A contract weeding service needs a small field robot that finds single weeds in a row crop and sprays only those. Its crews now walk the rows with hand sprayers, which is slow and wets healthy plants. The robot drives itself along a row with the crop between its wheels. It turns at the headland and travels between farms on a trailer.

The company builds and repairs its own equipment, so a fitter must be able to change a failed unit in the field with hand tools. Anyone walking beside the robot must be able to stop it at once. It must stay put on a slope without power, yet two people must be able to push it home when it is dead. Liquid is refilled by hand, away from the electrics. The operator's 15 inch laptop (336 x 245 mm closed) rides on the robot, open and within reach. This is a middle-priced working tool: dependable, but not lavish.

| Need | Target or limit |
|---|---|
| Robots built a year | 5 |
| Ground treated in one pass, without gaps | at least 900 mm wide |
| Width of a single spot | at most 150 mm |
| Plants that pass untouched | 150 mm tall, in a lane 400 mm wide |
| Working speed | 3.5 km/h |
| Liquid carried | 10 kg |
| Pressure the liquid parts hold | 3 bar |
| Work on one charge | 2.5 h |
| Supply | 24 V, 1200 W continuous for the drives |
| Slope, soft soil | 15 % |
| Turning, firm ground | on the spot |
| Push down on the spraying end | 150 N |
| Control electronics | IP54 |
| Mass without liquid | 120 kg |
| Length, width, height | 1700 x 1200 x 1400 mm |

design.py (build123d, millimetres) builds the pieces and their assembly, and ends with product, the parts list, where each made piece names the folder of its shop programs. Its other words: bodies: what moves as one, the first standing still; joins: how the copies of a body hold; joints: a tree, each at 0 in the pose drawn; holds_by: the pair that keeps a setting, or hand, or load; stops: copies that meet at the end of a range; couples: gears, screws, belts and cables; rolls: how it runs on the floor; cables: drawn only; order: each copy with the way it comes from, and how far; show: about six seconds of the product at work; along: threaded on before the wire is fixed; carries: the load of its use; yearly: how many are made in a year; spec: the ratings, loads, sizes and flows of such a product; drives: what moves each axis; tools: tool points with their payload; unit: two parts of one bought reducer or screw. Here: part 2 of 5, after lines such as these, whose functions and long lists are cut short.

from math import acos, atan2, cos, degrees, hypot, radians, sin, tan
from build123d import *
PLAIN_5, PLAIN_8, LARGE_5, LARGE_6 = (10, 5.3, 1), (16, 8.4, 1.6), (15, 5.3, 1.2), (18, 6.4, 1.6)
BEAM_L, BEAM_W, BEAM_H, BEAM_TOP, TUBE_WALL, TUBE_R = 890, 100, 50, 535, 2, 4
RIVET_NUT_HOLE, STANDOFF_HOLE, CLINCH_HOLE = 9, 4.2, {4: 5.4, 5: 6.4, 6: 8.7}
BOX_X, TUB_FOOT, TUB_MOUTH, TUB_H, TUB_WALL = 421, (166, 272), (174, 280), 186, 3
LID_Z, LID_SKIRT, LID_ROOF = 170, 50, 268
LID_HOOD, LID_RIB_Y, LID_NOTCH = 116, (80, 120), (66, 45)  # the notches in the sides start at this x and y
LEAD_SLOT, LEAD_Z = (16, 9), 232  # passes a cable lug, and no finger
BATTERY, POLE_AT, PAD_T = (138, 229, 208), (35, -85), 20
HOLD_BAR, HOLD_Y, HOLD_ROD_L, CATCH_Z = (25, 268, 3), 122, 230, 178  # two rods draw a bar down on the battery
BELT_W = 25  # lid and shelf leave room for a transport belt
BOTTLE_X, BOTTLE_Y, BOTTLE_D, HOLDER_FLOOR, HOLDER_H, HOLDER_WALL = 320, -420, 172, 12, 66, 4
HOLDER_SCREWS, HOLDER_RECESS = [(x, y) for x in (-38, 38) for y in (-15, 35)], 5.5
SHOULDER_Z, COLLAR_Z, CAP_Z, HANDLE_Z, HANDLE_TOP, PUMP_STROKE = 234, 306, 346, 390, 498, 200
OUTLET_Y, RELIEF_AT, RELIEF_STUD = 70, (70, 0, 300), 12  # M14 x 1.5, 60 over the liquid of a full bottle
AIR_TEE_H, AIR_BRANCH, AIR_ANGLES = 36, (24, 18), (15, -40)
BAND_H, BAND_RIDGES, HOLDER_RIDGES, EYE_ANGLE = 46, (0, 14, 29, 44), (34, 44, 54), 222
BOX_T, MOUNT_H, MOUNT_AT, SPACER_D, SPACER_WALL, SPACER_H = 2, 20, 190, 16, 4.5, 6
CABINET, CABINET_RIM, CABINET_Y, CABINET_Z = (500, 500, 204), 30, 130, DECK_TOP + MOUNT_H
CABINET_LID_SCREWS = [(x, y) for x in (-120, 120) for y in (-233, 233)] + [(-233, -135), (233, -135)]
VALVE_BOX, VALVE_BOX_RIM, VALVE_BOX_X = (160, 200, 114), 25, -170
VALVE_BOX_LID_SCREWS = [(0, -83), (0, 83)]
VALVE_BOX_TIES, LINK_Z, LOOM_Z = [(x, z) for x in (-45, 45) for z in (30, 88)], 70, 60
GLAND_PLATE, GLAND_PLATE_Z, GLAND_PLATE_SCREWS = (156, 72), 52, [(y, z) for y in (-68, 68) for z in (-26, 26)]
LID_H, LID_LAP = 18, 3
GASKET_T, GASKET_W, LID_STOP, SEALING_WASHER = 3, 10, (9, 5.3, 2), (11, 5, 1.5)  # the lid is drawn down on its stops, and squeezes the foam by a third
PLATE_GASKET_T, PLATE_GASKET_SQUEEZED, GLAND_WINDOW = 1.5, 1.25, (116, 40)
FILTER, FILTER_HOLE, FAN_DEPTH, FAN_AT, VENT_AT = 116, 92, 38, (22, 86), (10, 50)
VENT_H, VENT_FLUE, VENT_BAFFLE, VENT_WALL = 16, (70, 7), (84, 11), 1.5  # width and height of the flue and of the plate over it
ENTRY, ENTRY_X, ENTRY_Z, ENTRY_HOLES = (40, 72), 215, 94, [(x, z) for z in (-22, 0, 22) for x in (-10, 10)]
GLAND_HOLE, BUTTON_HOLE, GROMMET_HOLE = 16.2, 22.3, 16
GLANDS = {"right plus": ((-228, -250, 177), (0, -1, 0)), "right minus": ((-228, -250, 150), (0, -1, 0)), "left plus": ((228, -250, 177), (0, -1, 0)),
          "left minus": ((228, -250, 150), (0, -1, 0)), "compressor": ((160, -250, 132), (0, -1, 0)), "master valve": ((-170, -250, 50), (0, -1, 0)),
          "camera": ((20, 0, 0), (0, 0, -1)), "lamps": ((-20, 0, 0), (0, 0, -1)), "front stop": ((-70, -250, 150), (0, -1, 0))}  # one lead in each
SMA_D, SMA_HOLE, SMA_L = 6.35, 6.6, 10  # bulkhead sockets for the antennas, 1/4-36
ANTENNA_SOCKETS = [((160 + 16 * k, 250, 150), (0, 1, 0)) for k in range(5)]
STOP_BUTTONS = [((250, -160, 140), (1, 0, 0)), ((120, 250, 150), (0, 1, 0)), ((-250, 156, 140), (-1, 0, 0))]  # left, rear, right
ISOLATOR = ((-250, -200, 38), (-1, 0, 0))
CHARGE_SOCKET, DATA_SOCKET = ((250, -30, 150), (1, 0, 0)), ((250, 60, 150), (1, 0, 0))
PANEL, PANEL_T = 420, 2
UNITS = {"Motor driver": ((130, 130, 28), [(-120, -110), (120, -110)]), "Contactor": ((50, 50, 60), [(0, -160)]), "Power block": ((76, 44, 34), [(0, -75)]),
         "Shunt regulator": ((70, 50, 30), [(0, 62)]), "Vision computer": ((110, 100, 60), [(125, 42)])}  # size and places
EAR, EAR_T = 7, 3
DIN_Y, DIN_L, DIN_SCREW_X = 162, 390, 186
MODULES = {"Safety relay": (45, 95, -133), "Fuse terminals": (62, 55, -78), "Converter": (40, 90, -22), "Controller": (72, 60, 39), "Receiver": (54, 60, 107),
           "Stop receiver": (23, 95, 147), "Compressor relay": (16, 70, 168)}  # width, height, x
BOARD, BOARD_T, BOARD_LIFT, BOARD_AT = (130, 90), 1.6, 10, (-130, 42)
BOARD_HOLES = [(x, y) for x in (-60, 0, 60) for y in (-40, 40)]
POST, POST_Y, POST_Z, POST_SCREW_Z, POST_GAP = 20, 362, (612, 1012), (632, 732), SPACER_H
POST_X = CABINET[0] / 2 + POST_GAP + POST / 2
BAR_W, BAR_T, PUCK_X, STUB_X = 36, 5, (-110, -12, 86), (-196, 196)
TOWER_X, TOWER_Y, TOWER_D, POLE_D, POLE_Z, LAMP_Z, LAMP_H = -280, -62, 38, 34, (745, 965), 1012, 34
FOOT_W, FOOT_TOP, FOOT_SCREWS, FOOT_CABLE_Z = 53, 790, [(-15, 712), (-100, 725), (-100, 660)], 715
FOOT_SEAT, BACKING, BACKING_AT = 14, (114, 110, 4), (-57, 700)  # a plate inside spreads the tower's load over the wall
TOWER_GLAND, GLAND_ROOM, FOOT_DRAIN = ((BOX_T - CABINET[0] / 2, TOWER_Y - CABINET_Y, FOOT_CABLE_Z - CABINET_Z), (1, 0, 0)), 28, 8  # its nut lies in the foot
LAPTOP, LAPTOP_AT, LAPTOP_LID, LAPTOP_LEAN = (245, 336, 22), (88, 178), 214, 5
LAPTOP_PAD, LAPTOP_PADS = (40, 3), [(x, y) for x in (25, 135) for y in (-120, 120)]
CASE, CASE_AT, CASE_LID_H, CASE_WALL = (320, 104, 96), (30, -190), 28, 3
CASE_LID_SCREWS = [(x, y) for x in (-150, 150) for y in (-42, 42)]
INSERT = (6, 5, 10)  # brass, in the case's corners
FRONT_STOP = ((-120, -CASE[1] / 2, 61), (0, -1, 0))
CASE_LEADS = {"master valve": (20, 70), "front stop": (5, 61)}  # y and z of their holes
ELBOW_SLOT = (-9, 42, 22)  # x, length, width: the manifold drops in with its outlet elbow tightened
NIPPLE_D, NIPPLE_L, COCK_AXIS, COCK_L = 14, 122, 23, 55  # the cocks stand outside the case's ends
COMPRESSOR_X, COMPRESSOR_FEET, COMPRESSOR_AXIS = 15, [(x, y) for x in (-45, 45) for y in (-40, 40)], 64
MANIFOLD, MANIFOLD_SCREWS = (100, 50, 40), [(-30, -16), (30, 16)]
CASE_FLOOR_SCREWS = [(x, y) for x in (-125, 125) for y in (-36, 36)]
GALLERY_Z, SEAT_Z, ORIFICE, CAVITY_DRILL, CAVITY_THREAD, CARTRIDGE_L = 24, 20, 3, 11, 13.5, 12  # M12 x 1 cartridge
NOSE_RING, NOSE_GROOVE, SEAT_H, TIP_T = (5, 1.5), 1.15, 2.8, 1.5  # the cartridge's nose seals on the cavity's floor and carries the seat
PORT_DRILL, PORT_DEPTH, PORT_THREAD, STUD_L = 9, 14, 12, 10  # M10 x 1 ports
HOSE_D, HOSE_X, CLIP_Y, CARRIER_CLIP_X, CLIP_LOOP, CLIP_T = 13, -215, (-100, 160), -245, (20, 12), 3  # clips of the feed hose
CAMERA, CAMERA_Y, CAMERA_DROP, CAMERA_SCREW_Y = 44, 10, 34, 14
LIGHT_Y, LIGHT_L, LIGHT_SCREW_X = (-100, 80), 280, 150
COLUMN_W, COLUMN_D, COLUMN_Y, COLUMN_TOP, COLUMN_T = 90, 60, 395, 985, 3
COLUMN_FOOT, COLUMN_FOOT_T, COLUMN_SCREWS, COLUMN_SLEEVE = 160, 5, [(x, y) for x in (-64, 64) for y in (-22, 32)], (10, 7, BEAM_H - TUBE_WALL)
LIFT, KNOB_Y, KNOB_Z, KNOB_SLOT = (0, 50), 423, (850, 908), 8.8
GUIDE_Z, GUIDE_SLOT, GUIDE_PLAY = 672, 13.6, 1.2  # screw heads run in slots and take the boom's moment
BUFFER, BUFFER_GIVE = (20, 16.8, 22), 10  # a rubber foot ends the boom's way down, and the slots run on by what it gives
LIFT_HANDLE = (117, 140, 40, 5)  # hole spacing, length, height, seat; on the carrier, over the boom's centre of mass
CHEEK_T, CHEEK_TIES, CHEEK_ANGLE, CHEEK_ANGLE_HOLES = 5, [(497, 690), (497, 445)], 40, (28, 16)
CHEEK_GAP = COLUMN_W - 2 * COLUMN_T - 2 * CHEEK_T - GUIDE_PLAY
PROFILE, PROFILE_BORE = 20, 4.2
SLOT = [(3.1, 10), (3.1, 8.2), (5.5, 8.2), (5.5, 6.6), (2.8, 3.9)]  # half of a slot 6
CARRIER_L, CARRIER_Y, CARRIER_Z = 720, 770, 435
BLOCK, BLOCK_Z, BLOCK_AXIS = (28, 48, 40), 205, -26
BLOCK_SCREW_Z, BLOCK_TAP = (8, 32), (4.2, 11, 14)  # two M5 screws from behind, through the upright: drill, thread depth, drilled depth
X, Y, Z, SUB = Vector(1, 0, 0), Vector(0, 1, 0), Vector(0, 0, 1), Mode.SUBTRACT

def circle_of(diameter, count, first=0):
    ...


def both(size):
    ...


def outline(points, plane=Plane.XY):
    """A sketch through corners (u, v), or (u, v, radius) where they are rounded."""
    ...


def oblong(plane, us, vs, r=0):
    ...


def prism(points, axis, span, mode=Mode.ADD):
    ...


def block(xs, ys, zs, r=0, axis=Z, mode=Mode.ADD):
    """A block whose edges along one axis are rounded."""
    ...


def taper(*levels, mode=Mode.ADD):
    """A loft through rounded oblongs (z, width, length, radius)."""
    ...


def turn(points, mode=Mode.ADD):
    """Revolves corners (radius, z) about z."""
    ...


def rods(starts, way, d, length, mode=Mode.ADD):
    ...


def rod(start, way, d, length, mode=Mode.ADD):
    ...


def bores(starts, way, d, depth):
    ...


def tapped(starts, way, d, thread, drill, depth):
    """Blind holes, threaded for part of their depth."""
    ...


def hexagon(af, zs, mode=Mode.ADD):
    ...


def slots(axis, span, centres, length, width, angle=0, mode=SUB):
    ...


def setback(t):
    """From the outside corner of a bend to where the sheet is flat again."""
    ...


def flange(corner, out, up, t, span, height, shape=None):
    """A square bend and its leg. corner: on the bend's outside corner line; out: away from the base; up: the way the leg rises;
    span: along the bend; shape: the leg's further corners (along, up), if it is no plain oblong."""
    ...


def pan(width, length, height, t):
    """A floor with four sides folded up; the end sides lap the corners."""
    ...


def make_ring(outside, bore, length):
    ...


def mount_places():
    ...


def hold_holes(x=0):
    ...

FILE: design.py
def make_battery_lid():
    """A hipped roof on a skirt, with two cross ribs and a cable hood at each end; ledges are let into its corners and sides."""
    w, l, eaves, hood = TUB_MOUTH[0] + 7, TUB_MOUTH[1] + 7, LID_Z + LID_SKIRT, LID_HOOD / 2
    hip = lambda half, top, inset: [(-half, LID_Z), (half, LID_Z), (half, eaves - 4, 8), (half - inset, top, 8), (inset - half, top, 8), (-half, eaves - 4, 8)]
    with BuildPart() as lid:
        taper((LID_Z, w, l, 13), (eaves, w, l, 13), (eaves + 2, w - 16, l - 16, 10), (LID_ROOF - 4, w - 52, l - 56, 10))
        for sx, sy in CORNERS:
            for x, ys in ((hood - 1, (LID_RIB_Y[1] - 1, l)), (LID_NOTCH[0], (LID_NOTCH[1], LID_RIB_Y[0] + 1))):
                block(sorted((sx * x, sx * w)), sorted(sy * y for y in ys), (eaves + 2, LID_ROOF), mode=SUB)
        for s in (-1, 1):
            prism(hip(w / 2 + 8, LID_ROOF + 3, 26), Y, sorted(s * y for y in LID_RIB_Y))
            prism([(s * 90, LID_Z), (s * (l / 2 + 16), LID_Z), (s * (l / 2 + 16), eaves - 2, 8), (s * (l / 2 - 12), LID_ROOF, 8), (s * 90, LID_ROOF)], X, both(LID_HOOD))
            prism(hip(w / 2 - 2, LID_ROOF - 5, 23), Y, sorted((s * (BELT_W / 2 + 2), s * (BELT_W / 2 + 14))))
        taper((LID_Z, w - 6, l - 6, 10), (TUB_H, w - 6, l - 6, 10), mode=SUB)
        taper((TUB_H, w - 12, l - 12, 8), (eaves - 2, w - 14, l - 14, 8), mode=SUB)
        taper((eaves - 2, LID_HOOD - 8, l - 20, 8), (LID_ROOF - 7, LID_HOOD - 8, l - 62, 8), mode=SUB)
        slots(Y, (-l, -100), [(x, LEAD_Z) for x in both(2 * POLE_AT[0])], *LEAD_SLOT, 90)
        block(both(32), both(l - 4), (CATCH_Z - 0.1, TUB_H), mode=SUB)
    return lid.part


def make_battery():
    with BuildPart() as battery:
        block(both(BATTERY[0]), both(BATTERY[1]), (0, BATTERY[2]), 6)
        rods([(x, POLE_AT[1], BATTERY[2]) for x in both(2 * POLE_AT[0])], Z, 16, 12)
        for x in both(2 * POLE_AT[0]):
            block((x - 10, x + 10), (POLE_AT[1] - 12, POLE_AT[1] + 12), (BATTERY[2] + 12, BATTERY[2] + 30), 4)  # terminal fuse and boots
    return battery.part


def make_battery_pad():
    """A foam frame that centres the battery in its tub"""
    with BuildPart() as pad:
        block(both(TUB_FOOT[0] - 2 * TUB_WALL), both(TUB_FOOT[1] - 2 * TUB_WALL), (0, PAD_T), 6)
        block(both(BATTERY[0]), both(BATTERY[1]), (0, PAD_T), 5, mode=SUB)
        block(both(8), both(2 * HOLD_Y + 7), (0, PAD_T), 3, mode=SUB)
    return pad.part


def make_battery_bar():
    with BuildPart() as bar:
        block(both(HOLD_BAR[0]), both(HOLD_BAR[1]), (0, HOLD_BAR[2]), 5)
        bores(hold_holes(), Z, 6.6, HOLD_BAR[2])
    return bar.part


# ======== Bottles

CLAMP_Y, CLAMP_Z, CLAMP_HALF, BAND_Z, BAND_ROOT = BOTTLE_D / 2 + 15, 46, 13, 28, -20
CLAMP_SLIT, CLAMP_NUT, THUMB_SCREW_L = 6, (5, 8, 4.7), 30  # the slit is still open when the band grips the smallest blown bottle


def make_bottle_holder():
    """A cup whose upper wall is cut free as a band, and drawn onto the bottle's foot by a thumb screw in a trapped nut."""
    r = BOTTLE_D / 2 + 0.1
    with BuildPart() as cup:
        turn([(0, 0), (r + 8, 0), (r + 10, 2), (r + 10, HOLDER_FLOOR - 2, 2), (r + HOLDER_WALL, HOLDER_FLOOR + 3, 3), (r + HOLDER_WALL, HOLDER_H), (0, HOLDER_H)])
        rods([(0, 0, z) for z in HOLDER_RIDGES], Z, 2 * (r + HOLDER_WALL) + 1.6, 3)
        prism([(-70, 60), (70, 60), (52, 118, 16), (-52, 118, 16)], Z, (0, HOLDER_FLOOR - 2))
        block(both(2 * CLAMP_HALF), (r - 5, CLAMP_Y + 10), (BAND_Z, HOLDER_H), 3)
        turn([(0, HOLDER_FLOOR), (r + 0.7, HOLDER_FLOOR), (r + 0.7, BAND_Z - 2), (r, BAND_Z), (r, HOLDER_H - 1.5), (r + 1.5, HOLDER_H), (0, HOLDER_H)], SUB)
        block(both(CLAMP_SLIT), (r - 5, CLAMP_Y + 10), (BAND_Z, HOLDER_H), mode=SUB)
        block(both(2 * r + 20), (BAND_ROOT, CLAMP_Y + 10), (BAND_Z - 2, BAND_Z), mode=SUB)
        bores([(-CLAMP_HALF, CLAMP_Y, CLAMP_Z)], X, 5.5, 2 * CLAMP_HALF)
        prism([(CLAMP_Y + y, CLAMP_Z + z) for y, z in circle_of((CLAMP_NUT[1] + 0.2) / cos(radians(30)), 6)], X, (CLAMP_HALF - 5, CLAMP_HALF), SUB)
        bores([(x, y, 0) for x, y in HOLDER_SCREWS], Z, 6.6, HOLDER_FLOOR)
        bores([(x, y, HOLDER_FLOOR) for x, y in HOLDER_SCREWS], -Z, LARGE_6[0] + 1, HOLDER_RECESS)
        bores([(0, -68, 0)], Z, 10, HOLDER_FLOOR)  # drain
    return cup.part


def make_thumb_screw():
    with BuildPart() as screw:
        turn([(0, -THUMB_SCREW_L), (2, -THUMB_SCREW_L), (2.5, 0.5 - THUMB_SCREW_L), (2.5, 0), (5, 0), (5, 6), (10, 6), (10, 14, 1), (0, 14)])
        bores([(x, y, 6) for x, y in circle_of(21, 12)], Z, 3, 8)
    return screw.part


def make_tank():
    r, neck = BOTTLE_D / 2, 42
    with BuildPart() as tank:
        turn([(0, 0), (r, 0, 10), (r, SHOULDER_Z + 34, 70), (neck + 8, COLLAR_Z, 4), (neck + 8, CAP_Z), (neck, CAP_Z), (neck, CAP_Z + 24), (0, CAP_Z + 24)])
        rod((0, OUTLET_Y, SHOULDER_Z + 30), Z, 20, CAP_Z - SHOULDER_Z - 30)
        rod(RELIEF_AT, -Z, 20, 34)
        slots(Y, (-r - 1.5, -r + 4), [(0, 130)], 120, 22, 90, Mode.ADD)  # level strip in its frame
        slots(Y, (-r - 1.5, -r - 0.5), [(0, 130)], 102, 8, 90)
        turn([(0, 3), (r - 2.5, 3, 8), (r - 2.5, SHOULDER_Z + 33, 68), (neck - 4, COLLAR_Z + 8), (neck - 4, CAP_Z + 24), (0, CAP_Z + 24)], SUB)
        bores([(0, OUTLET_Y, SHOULDER_Z)], Z, 10, CAP_Z - SHOULDER_Z)
        bores([RELIEF_AT], -Z, 14, 50)
    return tank.part


def make_tank_band():
    """The ridged band round the shoulder, with its lance holder and strap hook."""
    r, way = BOTTLE_D / 2, Vector(*circle_of(2, 1, EYE_ANGLE)[0])
    eye = Plane(way * (r + 8), x_dir=Z.cross(way), z_dir=way)
    with BuildPart() as band:
        rod((0, 0, 0), Z, BOTTLE_D + 6, BAND_H)
        rods([(0, 0, z) for z in BAND_RIDGES], Z, BOTTLE_D + 8, 2)
        prism([(-r + 4, 35), (r - 4, 35), (34, 150, 22), (-34, 150, 22)], Z, (0, BAND_H))
        prism([(-62, 66), (62, 66), (30, 144, 18), (-30, 144, 18)], Z, (4, BAND_H), SUB)
        extrude(oblong(eye, both(40), (0, BAND_H), 3), amount=-10)
        extrude(outline([(0, 20, 3), (17, BAND_H), (-17, BAND_H)], eye), amount=4, dir=-way, mode=SUB)
        extrude(oblong(eye, both(30), (4, 11), 2), amount=-4, mode=SUB)
        bores([(0, 0, 0)], Z, BOTTLE_D, BAND_H)
    return band.part


def make_tank_collar():
    h = CAP_Z - COLLAR_Z - 4
    with BuildPart() as collar:
        rod((0, 0, 0), Z, 116, h)
        prism([(-44, 36), (44, 36), (20, 126, 12), (-20, 126, 12)], Z, (0, h))
        fillet(collar.faces().sort_by(Axis.Z)[-1].edges(), 2)
        bores([(0, 0, 0)], Z, 100, h)
        bores([(0, OUTLET_Y, 0)], Z, 20, h)
        bores([(0, 108, 0)], Z, 12, h)
    return collar.part


PISTON_Z = HANDLE_Z - 270


def make_pump_barrel():
    """Screw cap with its funnel rim, and the barrel with a check valve at its foot."""
    with BuildPart() as barrel:
        turn([(42, CAP_Z), (54, CAP_Z, 2), (56, HANDLE_Z, 5), (45, HANDLE_Z, 2), (40, HANDLE_Z - 11), (6.1, HANDLE_Z - 11), (6.1, PISTON_Z + 12 + PUMP_STROKE), (19, PISTON_Z + 12 + PUMP_STROKE), (19, PISTON_Z),
              (3, PISTON_Z), (3, PISTON_Z - 8), (21.5, PISTON_Z - 8), (21.5, CAP_Z + 24), (42, CAP_Z + 24)])
        turn([(53, CAP_Z + 9), (56.5, CAP_Z + 10), (56.5, CAP_Z + 13), (53, CAP_Z + 14)])  # grip rib
    return barrel.part


def handle_loop(grow):
    z0, z1 = HANDLE_Z - grow + 6, HANDLE_TOP + grow - 4
    return [(-38 - grow, z0, 30 + grow), (38 + grow, z0, 30 + grow), (72 + grow, z1, 34 + grow), (-72 - grow, z1, 34 + grow)]


def make_pump_handle():
    """Loop handle with a groove for its soft grip, rod and piston."""
    grip = make_handle_grip()
    with BuildPart() as handle:
        prism(handle_loop(0), Y, both(30))
        prism(handle_loop(-17), Y, both(30), SUB)
        fillet(handle.faces().filter_by(Axis.Y).edges(), 5)
        add(grip, mode=SUB)
        turn([(0, PISTON_Z), (18.95, PISTON_Z), (18.95, PISTON_Z + 12), (6, PISTON_Z + 12), (6, HANDLE_Z - 10), (17, HANDLE_Z - 10), (13, HANDLE_Z + 12), (0, HANDLE_Z + 12)])
    return handle.part


def make_handle_grip():
    with BuildPart() as grip:
        prism(handle_loop(4), Y, both(26))
        fillet(grip.faces().filter_by(Axis.Y).edges(), 2)
        prism(handle_loop(0), Y, both(26), SUB)
        prism(handle_loop(1), Y, both(12))
        prism(handle_loop(-3), Y, both(12), SUB)
        block(both(200), both(30), (HANDLE_Z - 10, HANDLE_TOP - 48), mode=SUB)
    return grip.part


def make_outlet_nut():
    """Hose nut with the dip tube under it."""
    with BuildPart() as nut:
        turn([(3, -CAP_Z + 10), (4, -CAP_Z + 10), (4, -14), (5, -14), (5, 0), (11, 0), (11, 10, 2), (7, 13), (3, 13)])
    return nut.part


def make_air_fitting():
    """A tee between the bottle and its relief valve, with a check valve in its branch; it feeds the head space."""
    with BuildPart() as tee:
        rod((0, 0, AIR_BRANCH[1]), X, 11, AIR_BRANCH[0])
        turn([(0, -RELIEF_STUD), (7, -RELIEF_STUD), (7, 0), (9, 0), (9, AIR_TEE_H), (0, AIR_TEE_H)])
        tapped([(0, 0, AIR_TEE_H)], -Z, 14, RELIEF_STUD + 1, 8, AIR_TEE_H + RELIEF_STUD)
        bores([(0, 0, AIR_BRANCH[1])], X, 3, AIR_BRANCH[0])
    return tee.part


def make_relief_valve():
    with BuildPart() as valve:
        turn([(0, -RELIEF_STUD), (7, -RELIEF_STUD), (7, 0), (9, 0), (9, 8), (4, 8), (4, 12), (8, 12), (8, 17, 2), (0, 17)])
    return valve.part


# ======== Cabinet and valve box

def local_y(y):
    return y - CABINET_Y


def wall_holes(places, d):
    """Holes through a wall at places (point on its outside, way out)."""
    for point, way in places:
        bores([point], -Vector(way), d, BOX_T)


def make_cabinet():
    half = CABINET[0] / 2
    with BuildPart() as cabinet:
        pan(*CABINET, BOX_T)
        bores([(x, local_y(y), 0) for x, y in mount_places()], Z, 6.6, BOX_T)
        block((-half, BOX_T - half), (FAN_AT[0] - FILTER_HOLE / 2, FAN_AT[0] + FILTER_HOLE / 2), (FAN_AT[1] - FILTER_HOLE / 2, FAN_AT[1] + FILTER_HOLE / 2), 2, X, SUB)
        for x in both(2 * ENTRY_X):
            block((x - ENTRY[0] / 2, x + ENTRY[0] / 2), (-half, BOX_T - half), (ENTRY_Z - ENTRY[1] / 2, ENTRY_Z + ENTRY[1] / 2), 5, Y, SUB)
        wall_holes([*GLANDS.values(), TOWER_GLAND], GLAND_HOLE)
        wall_holes(ANTENNA_SOCKETS, SMA_HOLE)
        wall_holes(STOP_BUTTONS + [ISOLATOR, CHARGE_SOCKET, DATA_SOCKET], BUTTON_HOLE)
        wall_holes([((VALVE_BOX_X + x, half, z), Y) for x, z in VALVE_BOX_TIES] + [((s * half, local_y(POST_Y), z - CABINET_Z), X * s) for s in (-1, 1) for z in POST_SCREW_Z], 6.6)
        wall_holes([((VALVE_BOX_X, half, LINK_Z), Y)], GROMMET_HOLE)
        wall_holes([((-half, local_y(y), z - CABINET_Z), -X) for y, z in FOOT_SCREWS], 5.5)
    return cabinet.part


def make_valve_box():
    half_w, half_l = VALVE_BOX[0] / 2, VALVE_BOX[1] / 2
    with BuildPart() as box:
        pan(*VALVE_BOX, BOX_T)
        bores([(-y, x, 0) for x, y in BOARD_HOLES], Z, STANDOFF_HOLE, BOX_T)
        wall_holes([((x, -half_l, z), -Y) for x, z in VALVE_BOX_TIES], 6.6)
        wall_holes([((0, -half_l, LINK_Z), -Y)], GROMMET_HOLE)
        wall_holes([((0, half_l, LOOM_Z), Y)], GLAND_HOLE)
        wall_holes([((-half_w, y, GLAND_PLATE_Z + z), -X) for y, z in GLAND_PLATE_SCREWS], CLINCH_HOLE[4])
        block((-half_w, BOX_T - half_w), both(GLAND_WINDOW[0]), [GLAND_PLATE_Z + z for z in both(GLAND_WINDOW[1])], 5, X, SUB)
    return box.part


def frame(size, inset, width, t):
    """A flat frame that follows a box's top edge."""
    block(both(size[0] - 2 * inset), both(size[1] - 2 * inset), (0, t), 2)
    block(both(size[0] - 2 * width), both(size[1] - 2 * width), (0, t), 8, mode=SUB)


def make_rim(size, width, screws):
    with BuildPart() as rim:
        frame(size, 0.5, width, BOX_T)
        bores([(x, y, 0) for x, y in screws], Z, CLINCH_HOLE[5], BOX_T)
    return rim.part


def make_cabinet_rim():
    return make_rim(CABINET, CABINET_RIM, CABINET_LID_SCREWS)


def make_valve_box_rim():
    return make_rim(VALVE_BOX, VALVE_BOX_RIM, VALVE_BOX_LID_SCREWS)


def make_gasket(size):
    with BuildPart() as gasket:
        frame(size, 2, 2 + GASKET_W, GASKET_T)
    return gasket.part


def make_cabinet_gasket():
    return make_gasket(CABINET)


def make_valve_box_gasket():
    return make_gasket(VALVE_BOX)


def make_lid(size, screws, vent=None):
    """It lies on its back: z = 0 is its outside."""
    with BuildPart() as lid:
        pan(size[0] + 2 * LID_LAP, size[1] + 2 * LID_LAP, LID_H, BOX_T)
        bores([(x, -y, 0) for x, y in screws], Z, 5.5, BOX_T)
        if vent:
            block((vent[0] - FILTER_HOLE / 2, vent[0] + FILTER_HOLE / 2), (-vent[1] - FILTER_HOLE / 2, -vent[1] + FILTER_HOLE / 2), (0, BOX_T), 2, mode=SUB)
    return lid.part


def make_cabinet_lid():
    return make_lid(CABINET, CABINET_LID_SCREWS, VENT_AT)


def make_valve_box_lid():
    return make_lid(VALVE_BOX, VALVE_BOX_LID_SCREWS)


def lid_top(size):
    return size[2] + 2 * BOX_T + LID_STOP[2]


def make_gland_plate():
    with BuildPart() as plate:
        block(both(GLAND_PLATE[0]), both(GLAND_PLATE[1]), (0, BOX_T), 10)
        bores([(y, z, 0) for y, z in GLAND_PLATE_SCREWS], Z, 4.5, BOX_T)
    return plate.part


def make_gland_plate_gasket():
    with BuildPart() as gasket:
        block(both(GLAND_PLATE[0]), both(GLAND_PLATE[1]), (0, PLATE_GASKET_T), 10)
        block(both(GLAND_WINDOW[0]), both(GLAND_WINDOW[1]), (0, PLATE_GASKET_T), 5, mode=SUB)
        bores([(y, z, 0) for y, z in GLAND_PLATE_SCREWS], Z, 4.5, PLATE_GASKET_T)
    return gasket.part


def ears(name):
    """The screw places of a unit on the mounting plate."""
    (w, l, _), _ = UNITS[name]
    return [(x, y) for x in (both(w - 30) if w > 100 else (0,)) for y in both(l + 2 * EAR)]


def panel_nuts():
    return [(u + x, v + y) for name, (_, places) in UNITS.items() for u, v in places for x, y in ears(name)] + [(x, DIN_Y) for x in both(2 * DIN_SCREW_X)]


def make_mounting_plate():
    with BuildPart() as plate:
        block(both(PANEL), both(PANEL), (0, PANEL_T), 8)
        bores([(x, local_y(y), 0) for x, y in mount_places()], Z, 6.6, PANEL_T)
        slots(Z, (0, PANEL_T), [(0, 0)], 72, 32)
        bores([(x, y, 0) for x, y in panel_nuts()], Z, CLINCH_HOLE[4], PANEL_T)
        bores([(BOARD_AT[0] + x, BOARD_AT[1] + y, 0) for x, y in BOARD_HOLES], Z, STANDOFF_HOLE, PANEL_T)
    return plate.part


def make_spacer():
    return make_ring(SPACER_D, SPACER_D - 2 * SPACER_WALL, SPACER_H)


def make_output_board():
    with BuildPart() as board:
        block(both(BOARD[0]), both(BOARD[1]), (0, BOARD_T))
        bores([(x, y, 0) for x, y in BOARD_HOLES], Z, 3.2, BOARD_T)
    return board.part


SOCKET_H = 8  # keyed sockets on the units in the cabinet
SOCKETS = {"Motor driver": [(-40, -45), (40, -45), (-15, -20), (15, -20), (0, 45), (40, 45), (0, 28), (-40, 45)], "Contactor": [(-13, 0), (13, 0), (0, 16), (0, -16)],
           "Power block": [(x, y) for y in (-14, 0, 14) for x in (-27, -9, 9, 27)], "Shunt regulator": [(-15, 0), (15, 0)], "Vision computer": [(x, -35) for x in (-36, -12, 12, 36)],
           "Safety relay": [(x, y) for y in range(-36, 37, 12) for x in (-11, 11)] + [(0, -6)], "Fuse terminals": [(x, y) for y in (-33, -11, 11, 33) for x in (-20, 0, 20)],
           "Converter": [(0, -30), (0, 30)], "Controller": [(x, y) for y in (-30, 30) for x in (-24, 0, 24)] + [(-12, 0), (12, 0)],
           "Receiver": [(-10, -30), (-16, 30), (16, 30), (-8, 12), (8, 12), (10, -30)], "Stop receiver": [(0, -30), (0, 0), (0, 30)], "Compressor relay": [(0, -30), (0, 0), (0, 30)]}


def make_unit(name):
    """A cased unit on a base with screw ears, with keyed sockets on top."""
    (w, l, h), _ = UNITS[name]
    with BuildPart() as unit:
        block(both(w if w > 100 else 20), both(l + 4 * EAR), (0, EAR_T), 3)
        block(both(w), both(l), (0, h), w / 2 - 1 if name == "Contactor" else 4)
        if name in ("Vision computer", "Shunt regulator"):
            slots(Z, (h - 12, h), [(x, l / 4 + 2) for x in range(-w // 2 + 10, w // 2 - 5, 10)], l / 2 - 10, 5, 90)  # cooling fins
        rods([(x, y, h) for x, y in SOCKETS[name]], Z, 12, SOCKET_H)
        bores([(x, y, 0) for x, y in ears(name)], Z, 4.5, EAR_T)
    return unit.part


def make_din_rail():
    """Top-hat rail 35 x 7.5 to EN 60715."""
    side = [(13.5, 0), (13.5, 6.5), (17.5, 6.5), (17.5, 7.5), (12.5, 7.5), (12.5, 1)]
    with BuildPart() as rail:
        prism(side + [(-y, z) for y, z in side[::-1]], X, both(DIN_L))
        bores([(x, 0, 0) for x in both(2 * DIN_SCREW_X)], Z, 4.5, 1)
    return rail.part


def make_module(name):
    """A housing that clips onto the rail."""
    w, h, _ = MODULES[name]
    clip = [(17, 2), (17, 6.5), (17.5, 6.5), (17.5, 7.5)]
    with BuildPart() as module:
        prism([(-45, 3), (45, 3), (45, h, 3), (-45, h, 3)], X, both(w))
        prism(clip + [(-y, z) for y, z in clip[::-1]], X, both(w), SUB)
        rods([(x, y, h) for x, y in SOCKETS[name]], Z, 10, SOCKET_H)
    return module.part


def filter_spigot(depth):
    """The part of a vent that clips into its square hole."""
    half = FILTER_HOLE / 2
    block(both(FILTER_HOLE - 0.2), both(FILTER_HOLE - 0.2), (-depth, 0), 3)
    prism([(-half - 0.5, -BOX_T), (-half + 0.5, -BOX_T - 6), (half - 0.5, -BOX_T - 6), (half + 0.5, -BOX_T)], Y, both(30))


def louvres(span):
    slots(Z, span, [(0, 10 * k) for k in range(-4, 5)], FILTER - 16, 5)


def make_filter_fan():
    with BuildPart() as vent:
        block(both(FILTER), both(FILTER), (0, 9), 5)
        chamfer(vent.faces().sort_by(Axis.Z)[-1].edges(), 2)
        filter_spigot(FAN_DEPTH)
        bores([(0, 0, -FAN_DEPTH)], Z, FILTER_HOLE - 6, FAN_DEPTH + 3)
        louvres((3, 9))
        rod((0, 0, -FAN_DEPTH), Z, 34, 22)
        for x, y in circle_of(2, 4, 45):
            rod((0, 0, 3 - FAN_DEPTH), (x, y, 0), 5, FILTER_HOLE / 2 - 2)
    return vent.part


def make_roof_vent():
    """Rain that passes the grille falls on a plate, drips into the gutter round the flue and runs out at the sides."""
    t, (flue, flue_h), (baffle, baffle_z) = VENT_WALL, VENT_FLUE, VENT_BAFFLE
    with BuildPart() as vent:
        block(both(FILTER), both(FILTER), (0, VENT_H), 5)
        chamfer(vent.faces().sort_by(Axis.Z)[-1].edges(), 1)
        block(both(FILTER - 6), both(FILTER - 6), (t, VENT_H - t), 3, mode=SUB)
        block(both(flue), both(flue), (t, flue_h), 3)
        block(both(baffle), both(baffle), (baffle_z, baffle_z + t), 3)
        rods([(x, y, t) for x in both(baffle - 6) for y in both(baffle - 6)], Z, 4, baffle_z - t)
        filter_spigot(14)
        block(both(flue - 2 * t), both(flue - 2 * t), (-14, flue_h), 2, mode=SUB)
        louvres((VENT_H - t, VENT_H))
        for s in (-1, 1):
            block(sorted((s * (FILTER / 2 - 4), s * FILTER / 2)), both(FILTER - 30), (t, t + 3), mode=SUB)
    return vent.part


def make_entry_plate():
    with BuildPart() as plate:
        block(both(ENTRY[0] + 10), both(ENTRY[1] + 10), (0, 5), 8)
        block(both(ENTRY[0]), both(ENTRY[1]), (-6, 0), 5)
        for x, y in ENTRY_HOLES:
            bores([(x, y, -6)], Z, 8.4 if y > 0 else 5.6, 11)
    return plate.part


def make_gland():
    with BuildPart() as gland:
        turn([(5, -8), (8, -8), (8, 0), (8, 6), (10, 6), (10, 18, 4), (7, 22), (5, 22)])
        hexagon(20, (0, 4))
        bores([(0, 0, 0)], Z, 10, 4)
    return gland.part


def make_thin_nut(d, af, height):
    with BuildPart() as nut:
        hexagon(af, (0, height))
        bores([(0, 0, 0)], Z, d, height)
    return nut.part


def make_stop_button():
    with BuildPart() as button:
        turn([(0, -14), (11, -14), (11, 0), (15, 0), (15, 12), (9, 12), (9, 18), (20, 18), (20, 28, 6), (0, 31)])
    return button.part


def make_switch_body(size, depth):
    """What screws onto a panel switch's neck behind the wall."""
    with BuildPart() as body:
        block(both(size), both(size), (0, depth), 5)
        bores([(0, 0, 0)], Z, 22, 16)
    return body.part


def make_isolator_knob():
    with BuildPart() as knob:
        turn([(0, -14), (11, -14), (11, 0), (20, 0), (20, 6), (0, 6)])
        prism([(-18, 6), (18, 6), (15, 24, 3), (-15, 24, 3)], Y, both(9))
    return knob.part


def make_antenna_socket():
    with BuildPart() as socket:
        rod((0, 0, -SMA_L), Z, SMA_D, 2 * SMA_L)
        hexagon(11, (0, 2))
    return socket.part


def make_panel_socket():
    """With its screw cap, or the hood of its plug"""
    with BuildPart() as inlet:
        turn([(0, -24), (9, -24), (9, -14), (11, -14), (11, 0), (15, 0), (15, 4), (13, 4), (13, 16, 2), (0, 16)])
    return inlet.part


def make_rubber_mount():
    with BuildPart() as mount:
        turn([(0, 0), (15, 0), (15, 2), (13.5, MOUNT_H / 2), (15, MOUNT_H - 2), (15, MOUNT_H), (0, MOUNT_H)])
        bores([(0, 0, 0)], Z, 6, 8)
        bores([(0, 0, MOUNT_H)], -Z, 6, 8)
    return mount.part


# ======== Mast, tower and laptop

POST_TAP = (5, 14, 18)  # M6: drill, thread depth, drilled depth


def make_mast_post():
    length = POST_Z[1] - POST_Z[0]
    with BuildPart() as post:
        block(both(POST), both(POST), (0, length))
        bores([(-POST / 2, 0, z - POST_Z[0]) for z in POST_SCREW_Z], X, 6, POST)
        tapped([(0, 0, length)], -Z, 6, POST_TAP[1], POST_TAP[0], POST_TAP[2])
    return post.part


def make_antenna_bar():
    with BuildPart() as bar:
        block(both(2 * POST_X + POST), both(BAR_W), (0, BAR_T), 6)
        bores([(x, 0, 0) for x in both(2 * POST_X)], Z, 6.6, BAR_T)
        bores([(x, 0, 0) for x in PUCK_X + STUB_X], Z, 12.5, BAR_T)
    return bar.part


def make_antenna(d, height, edge):
    with BuildPart() as antenna:
        turn([(0, -12), (6, -12), (6, 0), (d / 2, 0), (d / 2 - 1, height, edge), (0, height)])
    return antenna.part


def make_tower_foot():
    """Its origin is on the cabinet's wall, level with the top of the pole's socket; -x points away from the wall. Rain that enters the socket leaves by a drain below."""
    at = lambda points: [(y - TOWER_Y, z - FOOT_TOP, *r) for y, z, *r in points]
    wall, axis, seat = -LID_LAP - 1, TOWER_X + CABINET[0] / 2, POLE_Z[0] - FOOT_TOP
    with BuildPart() as foot:
        prism(at([(-88, FOOT_TOP, 5), (-116, 762, 10), (-116, 636, 5), (-52, 636, 5), (-52, 648, 3), (-84, 654, 6), (-84, 690, 8), (-20, 684, 10), (16, 700, 12), (-34, FOOT_TOP, 5)]), X, (-FOOT_W, 0))
        chamfer(foot.faces().sort_by(Axis.X)[0].edges(), 2)
        block((wall, 0), both(300), (CABINET_Z + lid_top(CABINET) - LID_H - 4 - FOOT_TOP, 0), mode=SUB)
        bores([(axis, 0, 0)], -Z, POLE_D + 0.3, -seat)
        bores([(axis, 0, seat)], -Z, 24, POLE_Z[0] - FOOT_CABLE_Z + 8)
        bores([(0, 0, FOOT_CABLE_Z - FOOT_TOP)], -X, 14, -axis)
        bores([(0, 0, FOOT_CABLE_Z - FOOT_TOP)], -X, GLAND_ROOM, 7)
        block((axis - FOOT_DRAIN / 2, 0), both(FOOT_DRAIN), (FOOT_CABLE_Z - FOOT_TOP - 35, FOOT_CABLE_Z - FOOT_TOP), mode=SUB)
        bores([(-FOOT_W, 0, seat / 2)], X, 5.5, 12)
        bores([(0, y, z) for y, z in at(FOOT_SCREWS)], -X, 5.5, FOOT_W)
        bores([(-FOOT_W, y, z) for y, z in at(FOOT_SCREWS)], X, 11, FOOT_W - FOOT_SEAT)
    return foot.part


def make_tower_backing():
    at = lambda points: [(y - BACKING_AT[0], z - BACKING_AT[1], 0) for y, z in points]
    with BuildPart() as plate:
        block(both(BACKING[0]), both(BACKING[1]), (0, BACKING[2]), 6)
        bores(at(FOOT_SCREWS), Z, 5.5, BACKING[2])
        bores(at([(TOWER_Y, FOOT_CABLE_Z)]), Z, GLAND_ROOM, BACKING[2])
    return plate.part


POLE_WALL = 6


def pole_screws():
    return (FOOT_TOP - POLE_Z[0]) / 2, POLE_Z[1] - POLE_Z[0] - 10


def make_tower_pole():
    with BuildPart() as pole:
        rod((0, 0, 0), Z, POLE_D, POLE_Z[1] - POLE_Z[0])
        bores([(0, 0, 0)], Z, POLE_D - 2 * POLE_WALL, POLE_Z[1] - POLE_Z[0])
        bores([(0, 0, pole_screws()[0])], -X, 5, POLE_D)
        bores([(0, 0, pole_screws()[1])], X, 5, POLE_D)
    return pole.part


def make_tower_base():
    r = POLE_D / 2 - POLE_WALL - 0.1
    with BuildPart() as base:
        turn([(5, -20), (r - 0.5, -20), (r, -19.5), (r, 0), (TOWER_D / 2 - 1, 0), (TOWER_D / 2, 6), (TOWER_D / 2, LAMP_Z - POLE_Z[1]), (0, LAMP_Z - POLE_Z[1]), (0, 10), (5, 10)])
    return base.part


def make_tower_lamp():
    with BuildPart() as lamp:
        turn([(0, 0), (TOWER_D / 2 - 1, 0), (TOWER_D / 2, 1), (TOWER_D / 2, LAMP_H - 1), (TOWER_D / 2 - 1, LAMP_H), (0, LAMP_H)])
    return lamp.part


def make_tower_cap():
    with BuildPart() as cap:
        turn([(0, 0), (TOWER_D / 2, 0), (TOWER_D / 2, 8, 3), (0, 8)])
    return cap.part


def make_laptop():
    depth, width, thick = LAPTOP
    with BuildPart() as screen:
        block((0, 7), both(width), (0, LAPTOP_LID), 8, X)
        prism([(-width / 2 + 55, LAPTOP_LID - 4), (-width / 2 + 30, 20), (width / 2 - 30, 20), (width / 2 - 55, LAPTOP_LID - 4)], X, (-2, 0))
        block((6, 7), both(width - 20), (22, LAPTOP_LID - 10), mode=SUB)
    with BuildPart() as laptop:
        block((0, depth), both(width), (0, thick), 8)
        for row in range(5):
            block((35 + 20 * row, 52 + 20 * row), both(width - 40), (thick - 1, thick), mode=SUB)
        block((depth - 85, depth - 20), both(110), (thick - 0.6, thick), 3, mode=SUB)
        add(screen.part.rotate(Axis.Y, -LAPTOP_LEAN).translate((3, 0, thick - 4)))
    return laptop.part


def make_laptop_pad():
    with BuildPart() as pad:
        block(both(LAPTOP_PAD[0]), both(LAPTOP_PAD[0]), (0, LAPTOP_PAD[1]), 3)
    return pad.part


# ======== Compressor and liquid side

def make_manifold_case():
    (w, l, h), wall = CASE, CASE_WALL
    with BuildPart() as case:
        block(both(w), both(l), (0, h), 8)
        block(both(w - 2 * wall), both(l - 2 * wall), (wall, h), 5, mode=SUB)
        rods([(x, y, 0) for x, y in CASE_LID_SCREWS], Z, 15, h)
        bores([(x, y, h) for x, y in CASE_LID_SCREWS], -Z, INSERT[0], INSERT[2] + 2)
        bores([(-w / 2, 0, wall + GALLERY_Z)], X, NIPPLE_D + 0.5, w)
        bores([(-w / 2, y, z) for y, z in CASE_LEADS.values()], X, 8, wall)
        bores([FRONT_STOP[0]], Y, BUTTON_HOLE, wall)
        bores([(x, y, 0) for x, y in MANIFOLD_SCREWS + CASE_FLOOR_SCREWS], Z, 5.5, wall)
        slots(Z, (0, wall), [(ELBOW_SLOT[0], 0)], *ELBOW_SLOT[1:])
    return case.part

def make_manifold_case_lid():
    (w, l, _), h = CASE, CASE_LID_H
    with BuildPart() as lid:
        taper((0, w + 6, l + 6, 10), (h - 10, w + 6, l + 6, 10), (h, w - 2, l, 8))
        block(both(w - 50), both(l - 6), (0, h - 4), 5, mode=SUB)
        bores([(x, y, 0) for x, y in CASE_LID_SCREWS] + [(COMPRESSOR_X + x, y, 0) for x, y in COMPRESSOR_FEET], Z, 5.5, h)
        bores([(x, y, h) for x, y in CASE_LID_SCREWS], -Z, PLAIN_5[0] + 1, h - 10)
    return lid.part


def make_insert():
    with BuildPart() as insert:
        rod((0, 0, 0), -Z, INSERT[0], INSERT[2])
        bores([(0, 0, 0)], -Z, INSERT[1], INSERT[2])
    return insert.part


def make_compressor():
    """Finned motor, crank case and cylinder head on a foot plate."""
    z = COMPRESSOR_AXIS
    with BuildPart() as pump:
        block(both(110), both(96), (0, 8), 6)
        block(both(70), both(44), (8, z - 25), 4)
        rod((-75, 0, z), X, 78, 125)
        fillet(pump.faces().sort_by(Axis.X)[0].edges(), 8)
        rods([(x, 0, z) for x in range(-44, 30, 12)], X, 82, 4)
        block((40, 90), both(64), (z - 36, z + 40), 8, X)
        rod((20, 0, z + 30), Z, 46, 30)
        for k in range(4):
            block((-25, 65), both(62), (z + 44 + 7 * k, z + 47 + 7 * k), 8)
        rod((20, 0, z + 40), Z, 40, 28)
        bores([(x, y, 0) for x, y in COMPRESSOR_FEET], Z, 5, 8)
        bores([(80, 0, z + 40)], -Z, 12, 14)
        bores([(90, -16, z + 22)], -X, 10, 8)
    return pump.part


def make_compressor_handle():
    z = COMPRESSOR_AXIS
    with BuildPart() as handle:
        prism([(-74, z + 39), (-66, z + 94, 30), (20, z + 128, 80), (112, z + 122, 10), (112, z + 100), (24, z + 106, 60), (-46, z + 80, 14), (-52, z + 39)], Y, both(26))
        fillet(handle.faces().filter_by(Axis.Y).edges(), 4)
        block((72, 112), both(36), (z + 40, z + 104), 4)
        rod((80, 0, z + 40), -Z, 12, 12)
    return handle.part


def make_air_pipe():
    z = COMPRESSOR_AXIS + 22
    with BuildPart() as pipe:
        rod((90, -16, z), X, 20, 16)
        rod((106, -16, z), X, 11, 102)
        rod((83, -16, z), X, 10, 132)
        rod((160, -16, z), Z, 10, 25)
        rod((140, -16, z), -Z, 10, 17)
    return pipe.part


def make_safety_valve():
    """It hangs under the air pipe"""
    with BuildPart() as valve:
        turn([(0, -30), (3, -30), (3, -24), (7, -24), (7, 0), (5, 0), (5, -8), (0, -8)])
    return valve.part


def make_pressure_switch():
    with BuildPart() as switch:
        block((126, 190), (-36, 4), (COMPRESSOR_AXIS + 40, COMPRESSOR_AXIS + 90), 5)
        bores([(160, -16, COMPRESSOR_AXIS + 40)], Z, 10, 8)
    return switch.part


def make_air_regulator():
    """With water trap, knob and two outlets."""
    with BuildPart() as regulator:
        turn([(0, -50), (9, -50, 4), (13, -16), (17, -16), (17, 16), (12, 16), (12, 24), (17, 24), (16, 42, 3), (0, 42)])
        rod((0, 0, 0), -Y, 12, 30)
        rod((0, 0, 0), Vector(-8, 26, 0), 12, 33)
        rod((-8, 26, 0), -Z, 11, 20)
        bores([(-18, 0, 0)], X, 10, 9)
    return regulator.part


def valve_cavity(y, top):
    """Cartridge cavity, passage and bottom port on one upright axis."""
    tapped([(0, y, top)], -Z, 12, CAVITY_THREAD, CAVITY_DRILL, top - SEAT_Z)
    tapped([(0, y, 0)], Z, 10, PORT_THREAD, PORT_DRILL, PORT_DEPTH)
    bores([(0, y, 0)], Z, ORIFICE, top)


def make_manifold():
    w, l, h = MANIFOLD
    with BuildPart() as manifold:
        block(both(w), both(l), (0, h))
        valve_cavity(0, h)
        for s in (-1, 1):
            tapped([(s * w / 2, 0, GALLERY_Z)], X * -s, 10, PORT_THREAD, PORT_DRILL, PORT_DEPTH)
        bores([(-w / 2, 0, GALLERY_Z)], X, 6, w)
        bores([(x, y, 0) for x, y in MANIFOLD_SCREWS], Z, 5.5, h)
    return manifold.part


def make_nozzle_block():
    w, l, h = BLOCK
    with BuildPart() as body:
        block(both(w), (-l, 0), (0, h))
        valve_cavity(BLOCK_AXIS, h)
        tapped([(0, -l, GALLERY_Z)], Y, 10, PORT_THREAD, PORT_DRILL, PORT_DEPTH)
        bores([(0, -l, GALLERY_Z)], Y, 5, l + BLOCK_AXIS)
        tapped([(0, 0, z) for z in BLOCK_SCREW_Z], -Y, 5, BLOCK_TAP[1], BLOCK_TAP[0], BLOCK_TAP[2])
    return body.part


VALVE_H, PLUNGER_D, PLUNGER_L, VALVE_LIFT = 52, 6, 40, 1
CAVITY_FLOOR = SEAT_Z - BLOCK[2]
SEAT_TOP = CAVITY_FLOOR + SEAT_H


def make_solenoid_valve():
    """Cartridge with its coil and M8 socket. The liquid enters the nose by cross holes and leaves through a raised seat."""
    floor, r, (ring, cord) = CAVITY_FLOOR, ORIFICE / 2, NOSE_RING
    with BuildPart() as valve:
        turn([(0, floor + 0.1), (5.3, floor + 0.1), (5.3, floor + 2), (4.2, floor + 2), (4.2, -CARTRIDGE_L), (6, -CARTRIDGE_L), (6, 5), (14, 5, 1), (14, 38, 3), (5, 38), (5, VALVE_H), (0, VALVE_H)])
        hexagon(17, (0, 5))
        turn([(0, floor), (r, floor), (r, SEAT_TOP), (r + 0.4, SEAT_TOP), (r + 1, floor + 2), (PLUNGER_D / 2 + 0.05, floor + 2), (PLUNGER_D / 2 + 0.05, SEAT_TOP + PLUNGER_L + VALVE_LIFT),
              (0, SEAT_TOP + PLUNGER_L + VALVE_LIFT)], SUB)
        turn([(ring / 2 - 0.1, floor), (ring / 2 + cord + 0.5, floor), (ring / 2 + cord + 0.5, floor + NOSE_GROOVE), (ring / 2 - 0.1, floor + NOSE_GROOVE)], SUB)
        for s in (-1, 1):
            bores([(0, s * 2.3, floor + 4.5)], Y * s, 4, 3)
    return valve.part


def make_valve_ring():
    ring, cord = NOSE_RING
    with BuildPart() as seal:
        with Locations((0, 0, CAVITY_FLOOR + NOSE_GROOVE / 2)):
            Torus((ring + cord) / 2, cord / 2)
    return seal.part


def make_valve_plunger():
    """Its spring, which is not drawn, holds it on the seat until the coil lifts it"""
    with BuildPart() as plunger:
        rod((0, 0, SEAT_TOP + TIP_T), Z, PLUNGER_D, PLUNGER_L - TIP_T)
    return plunger.part


def make_plunger_tip():
    with BuildPart() as tip:
        rod((0, 0, SEAT_TOP), Z, PLUNGER_D - 1, TIP_T)
    return tip.part


def make_nozzle():
    with BuildPart() as nozzle:
        turn([(1.5, -STUD_L), (5, -STUD_L), (5, 6), (7, 6), (7, 13), (3, 18), (0.4, 18), (0.4, 16), (1.5, 14)])
        hexagon(14, (0, 6))
        bores([(0, 0, 0)], Z, 3, 6)
    return nozzle.part


FITTING_Z, FITTING_ARM = 19, 24


def make_fitting(*ways):
    """A swivel fitting on an M10 x 1 stud, with a nipple and hose nut each of these ways, drawn as one round"""
    with BuildPart() as fitting:
        rod((0, 0, -STUD_L), Z, 10, STUD_L)
        hexagon(14, (0, 6))
        rod((0, 0, 6), Z, 14, FITTING_Z + 3)
        for way in ways:
            rod((0, 0, FITTING_Z), way, 16, FITTING_ARM)
        for way in ways:
            bores([(0, 0, FITTING_Z)], way, 5, FITTING_ARM)
        bores([(0, 0, -STUD_L)], Z, 6, STUD_L + FITTING_Z + 3)
    return fitting.part


def make_inlet_nipple():
    """Its hexagon stays outside the case, whose wall steadies it."""
    with BuildPart() as nipple:
        turn([(0, -STUD_L), (5, -STUD_L), (5, 0), (NIPPLE_D / 2, 0), (NIPPLE_D / 2, NIPPLE_L - 10), (0, NIPPLE_L - 10)])
        hexagon(NIPPLE_D + 1, (NIPPLE_L - 10, NIPPLE_L))
        tapped([(0, 0, NIPPLE_L)], -Z, 10, PORT_THREAD, 8, NIPPLE_L - 2)
        bores([(0, 0, -STUD_L)], Z, 6, PORT_DEPTH)
    return nipple.part


def make_inlet_cock():
    """The hose comes from +x through the cock; strainer and check valve follow under a cap that unscrews by hand."""
    with BuildPart() as cock:
        turn([(0, -STUD_L), (5, -STUD_L), (5, 0), (7, 0), (7, 6), (13, 8), (13, 40), (15, 40), (15, 52, 2), (0, 52)])
        hexagon(17, (0, 6))
        rod((0, 0, COCK_AXIS), X, 20, COCK_L - 12)
        rod((0, 0, COCK_AXIS), X, 17, COCK_L)
        rod((32, 0, COCK_AXIS), Z, 8, 20)
        block((28, 36), both(30), (40, 52), 3, X)
        bores([(0, 0, -STUD_L)], Z, 6, STUD_L + COCK_AXIS + 4)
        bores([(0, 0, COCK_AXIS)], X, 5, COCK_L)
    return cock.part


def make_hose_clip():
    """Its screw hole is at the origin, and the hose runs along y."""
    (x, z), half = CLIP_LOOP, 6
    with BuildPart() as clip:
        prism([(-7, 0), (x - 4, 0, 4), (x, z), (x - 5, z), (x - 8, CLIP_T, 2), (-7, CLIP_T)], Y, both(2 * half))
        rod((x, -half, z), Y, HOSE_D + 3.2, 2 * half)
        bores([(x, -half, z)], Y, HOSE_D + 0.2, 2 * half)
        bores([(0, 0, 0)], Z, 5.3, CLIP_T)
    return clip.part


# ======== Camera and lamps

def make_camera_bracket():
    half, t = CAMERA / 2 + BOX_T, BOX_T
    with BuildPart() as bracket:
        block(both(2 * (half - setback(t))), both(48), (0, t))
        for s in (-1, 1):
            flange((s * half, 0, 0), X * s, Z, t, both(48), CAMERA_DROP, [(24, 20, 10), (12, CAMERA_DROP + 12, 8), (-12, CAMERA_DROP + 12, 8), (-24, 20, 10)])
        bores([(0, y, 0) for y in both(2 * CAMERA_SCREW_Y)], Z, 5.5, t)
        bores([(-half, 0, CAMERA_DROP)], X, 5.5, 2 * half)
    return bracket.part


def make_camera():
    with BuildPart() as camera:
        block(both(CAMERA), both(CAMERA), (-20, 30), 5)
        rod((0, 0, 30), Z, 38, 26)
        bores([(0, 0, 56)], -Z, 30, 2)
        rod((0, CAMERA / 2, 10), Y, 14, 16)
        for s in (-1, 1):
            bores([(s * CAMERA / 2, 0, 0)], X * -s, 5, 9)
    return camera.part


def make_work_lamp():
    with BuildPart() as lamp:
        block(both(2 * LIGHT_SCREW_X + 16), both(24), (0, 3), 4)
        prism([(-14, 0), (14, 0), (14, 18, 6), (-14, 18, 6)], X, both(LIGHT_L))
        bores([(x, 0, 0) for x in both(2 * LIGHT_SCREW_X)], Z, 5.5, 3)
    return lamp.part


# ======== Boom

COLUMN_Z = BEAM_TOP + COLUMN_FOOT_T


def make_boom_column():
    """The guide screws' heads meet the upper ends of their slots, and stop the lift."""
    t, half, span = COLUMN_T, COLUMN_W / 2, (0, COLUMN_TOP - COLUMN_Z)

    def slot(side, heights, width, beyond):
        low, high = heights[0] + LIFT[0] - BUFFER_GIVE - width / 2 - COLUMN_Z, heights[-1] + LIFT[1] + beyond - COLUMN_Z
        slots(X, sorted((side * half, side * (half - t))), [(KNOB_Y - COLUMN_Y, (low + high) / 2)], high - low, width, 90)

    with BuildPart() as column:
        block(both(COLUMN_W - 2 * setback(t)), (0, t), span)
        for s in (-1, 1):
            flange((s * half, 0, 0), X * s, Y, t, span, COLUMN_D)
            slot(s, [GUIDE_Z], GUIDE_SLOT, HEADS["ISO4762"][8][0] / 2 + 0.05)
        slot(-1, KNOB_Z, KNOB_SLOT, KNOB_SLOT / 2 + 1)
        slot(1, KNOB_Z, GUIDE_SLOT, GUIDE_SLOT / 2 + 1)
    return column.part


def make_buffer():
    with BuildPart() as buffer:
        turn([(0, 0), (BUFFER[0] / 2, 0), (BUFFER[1] / 2, -BUFFER[2]), (0, -BUFFER[2])])
    return buffer.part


def make_lift_handle():
    spacing, length, height, seat = LIFT_HANDLE
    arch = lambda half, top, r: [(-half, 0), (half, 0), (half - 6, top, r), (6 - half, top, r)]
    with BuildPart() as handle:
        prism(arch(length / 2, height, 16), Y, both(PROFILE))
        prism(arch(spacing - length / 2, height - 12, 8), Y, both(PROFILE), SUB)
        bores([(x, 0, 0) for x in both(spacing)], Z, 5.5, seat)
        bores([(x, 0, seat) for x in both(spacing)], Z, 10.5, height)
    return handle.part


def make_column_foot():
    """The backing plate under the beam has the same shape."""
    with BuildPart() as foot:
        block(both(COLUMN_FOOT), both(BEAM_W), (0, COLUMN_FOOT_T), 6)
        bores([(x, y, 0) for x, y in COLUMN_SCREWS], Z, 6.6, COLUMN_FOOT_T)
    return foot.part


CARRIER_FACE = CARRIER_Y - PROFILE / 2
CHEEK_GUIDES = [(KNOB_Y, z) for z in (GUIDE_Z, *KNOB_Z)]
CHEEK_BOLTS = [(CARRIER_FACE - CHEEK_ANGLE_HOLES[0], CARRIER_Z + z) for z in both(PROFILE)]


def make_cheek():
    """A cranked plate from the column down to the carrier; y and z start at the middle of the carrier's front face."""
    at = lambda points: [(y - CARRIER_FACE, z - CARRIER_Z, *r) for y, z, *r in points]
    low, high, end = CARRIER_Z - PROFILE, CARRIER_Z + PROFILE, CARRIER_FACE - 1
    shape = [(403, 926, 5), (403, 655, 5), (465, 655, 10), (465, low, 10), (end, low, 3), (end, high, 3), (530, 475, 20), (530, 712, 15), (455, 750, 15), (455, 926, 5)]
    with BuildPart() as cheek:
        prism(at(shape), X, (0, CHEEK_T))
        for points, d in ((CHEEK_GUIDES + CHEEK_TIES, 8.5), (CHEEK_BOLTS, 6.6)):
            bores([(0, y, z) for y, z in at(points)], X, d, CHEEK_T)
    return cheek.part


def angle_section(size, t, length):
    prism([(0, 0), (size, 0), (size, t), (t, t), (t, size), (0, size)], Z, both(length))


def make_cheek_angle():
    with BuildPart() as angle:
        angle_section(CHEEK_ANGLE, CHEEK_T, 2 * PROFILE)
        bores([(0, CHEEK_ANGLE_HOLES[0], z) for z in both(PROFILE)], X, 6.6, CHEEK_T)
        bores([(CHEEK_ANGLE_HOLES[1], 0, z) for z in both(PROFILE)], Y, 5.5, CHEEK_T)
    return angle.part


CHEEK_SPACER_D, CHEEK_TAP = 20, (6.8, 18, 23)


def make_cheek_spacer():
    r = CHEEK_SPACER_D / 2
    with BuildPart() as spacer:
        turn([(0, 0), (r - 0.5, 0), (r, 0.5), (r, CHEEK_GAP - 0.5), (r - 0.5, CHEEK_GAP), (0, CHEEK_GAP)])
        for z, way in ((0, Z), (CHEEK_GAP, -Z)):
            tapped([(0, 0, z)], way, 8, CHEEK_TAP[1], CHEEK_TAP[0], CHEEK_TAP[2])
    return spacer.part


def make_clamp_knob():
    with BuildPart() as knob:
        turn([(0, -20), (3.5, -20), (4, -19.5), (4, 0), (11, 0), (11, 16), (20, 20, 2), (20, 36, 5), (0, 36)])
        bores([(x, y, 16) for x, y in circle_of(46, 6)], Z, 12, 20)
    return knob.part


def profile_section(cells=1):
    """Outline and holes of the slotted section, 20 wide and 20 for each cell high."""
    half, centres = PROFILE / 2, [(k - (cells - 1) / 2) * PROFILE for k in range(cells)]
    slot = SLOT + [(-u, v) for u, v in SLOT[::-1]]
    side = [(v, c - u) for c in centres for u, v in slot] + [(half, centres[-1] + half - 1), (half - 1, centres[-1] + half)]
    side += [(u, centres[-1] + v) for u, v in slot] + [(1 - half, centres[-1] + half), (-half, centres[-1] + half - 1)]
    holes = [[(u, c + v) for u, v in circle_of(PROFILE_BORE, 16)] for c in centres] + [[(-7.8, -2.6), (-2.5, -6), (2.5, -6), (7.8, -2.6), (7.8, 2.6), (2.5, 6), (-2.5, 6), (-7.8, 2.6)]] * (cells - 1)
    return side + [(-u, -v) for u, v in side], holes


def profile(length, cells=1):
    section, holes = profile_section(cells)
    prism(section, Z, (0, length))
    for hole in holes:
        prism(hole, Z, (0, length), SUB)
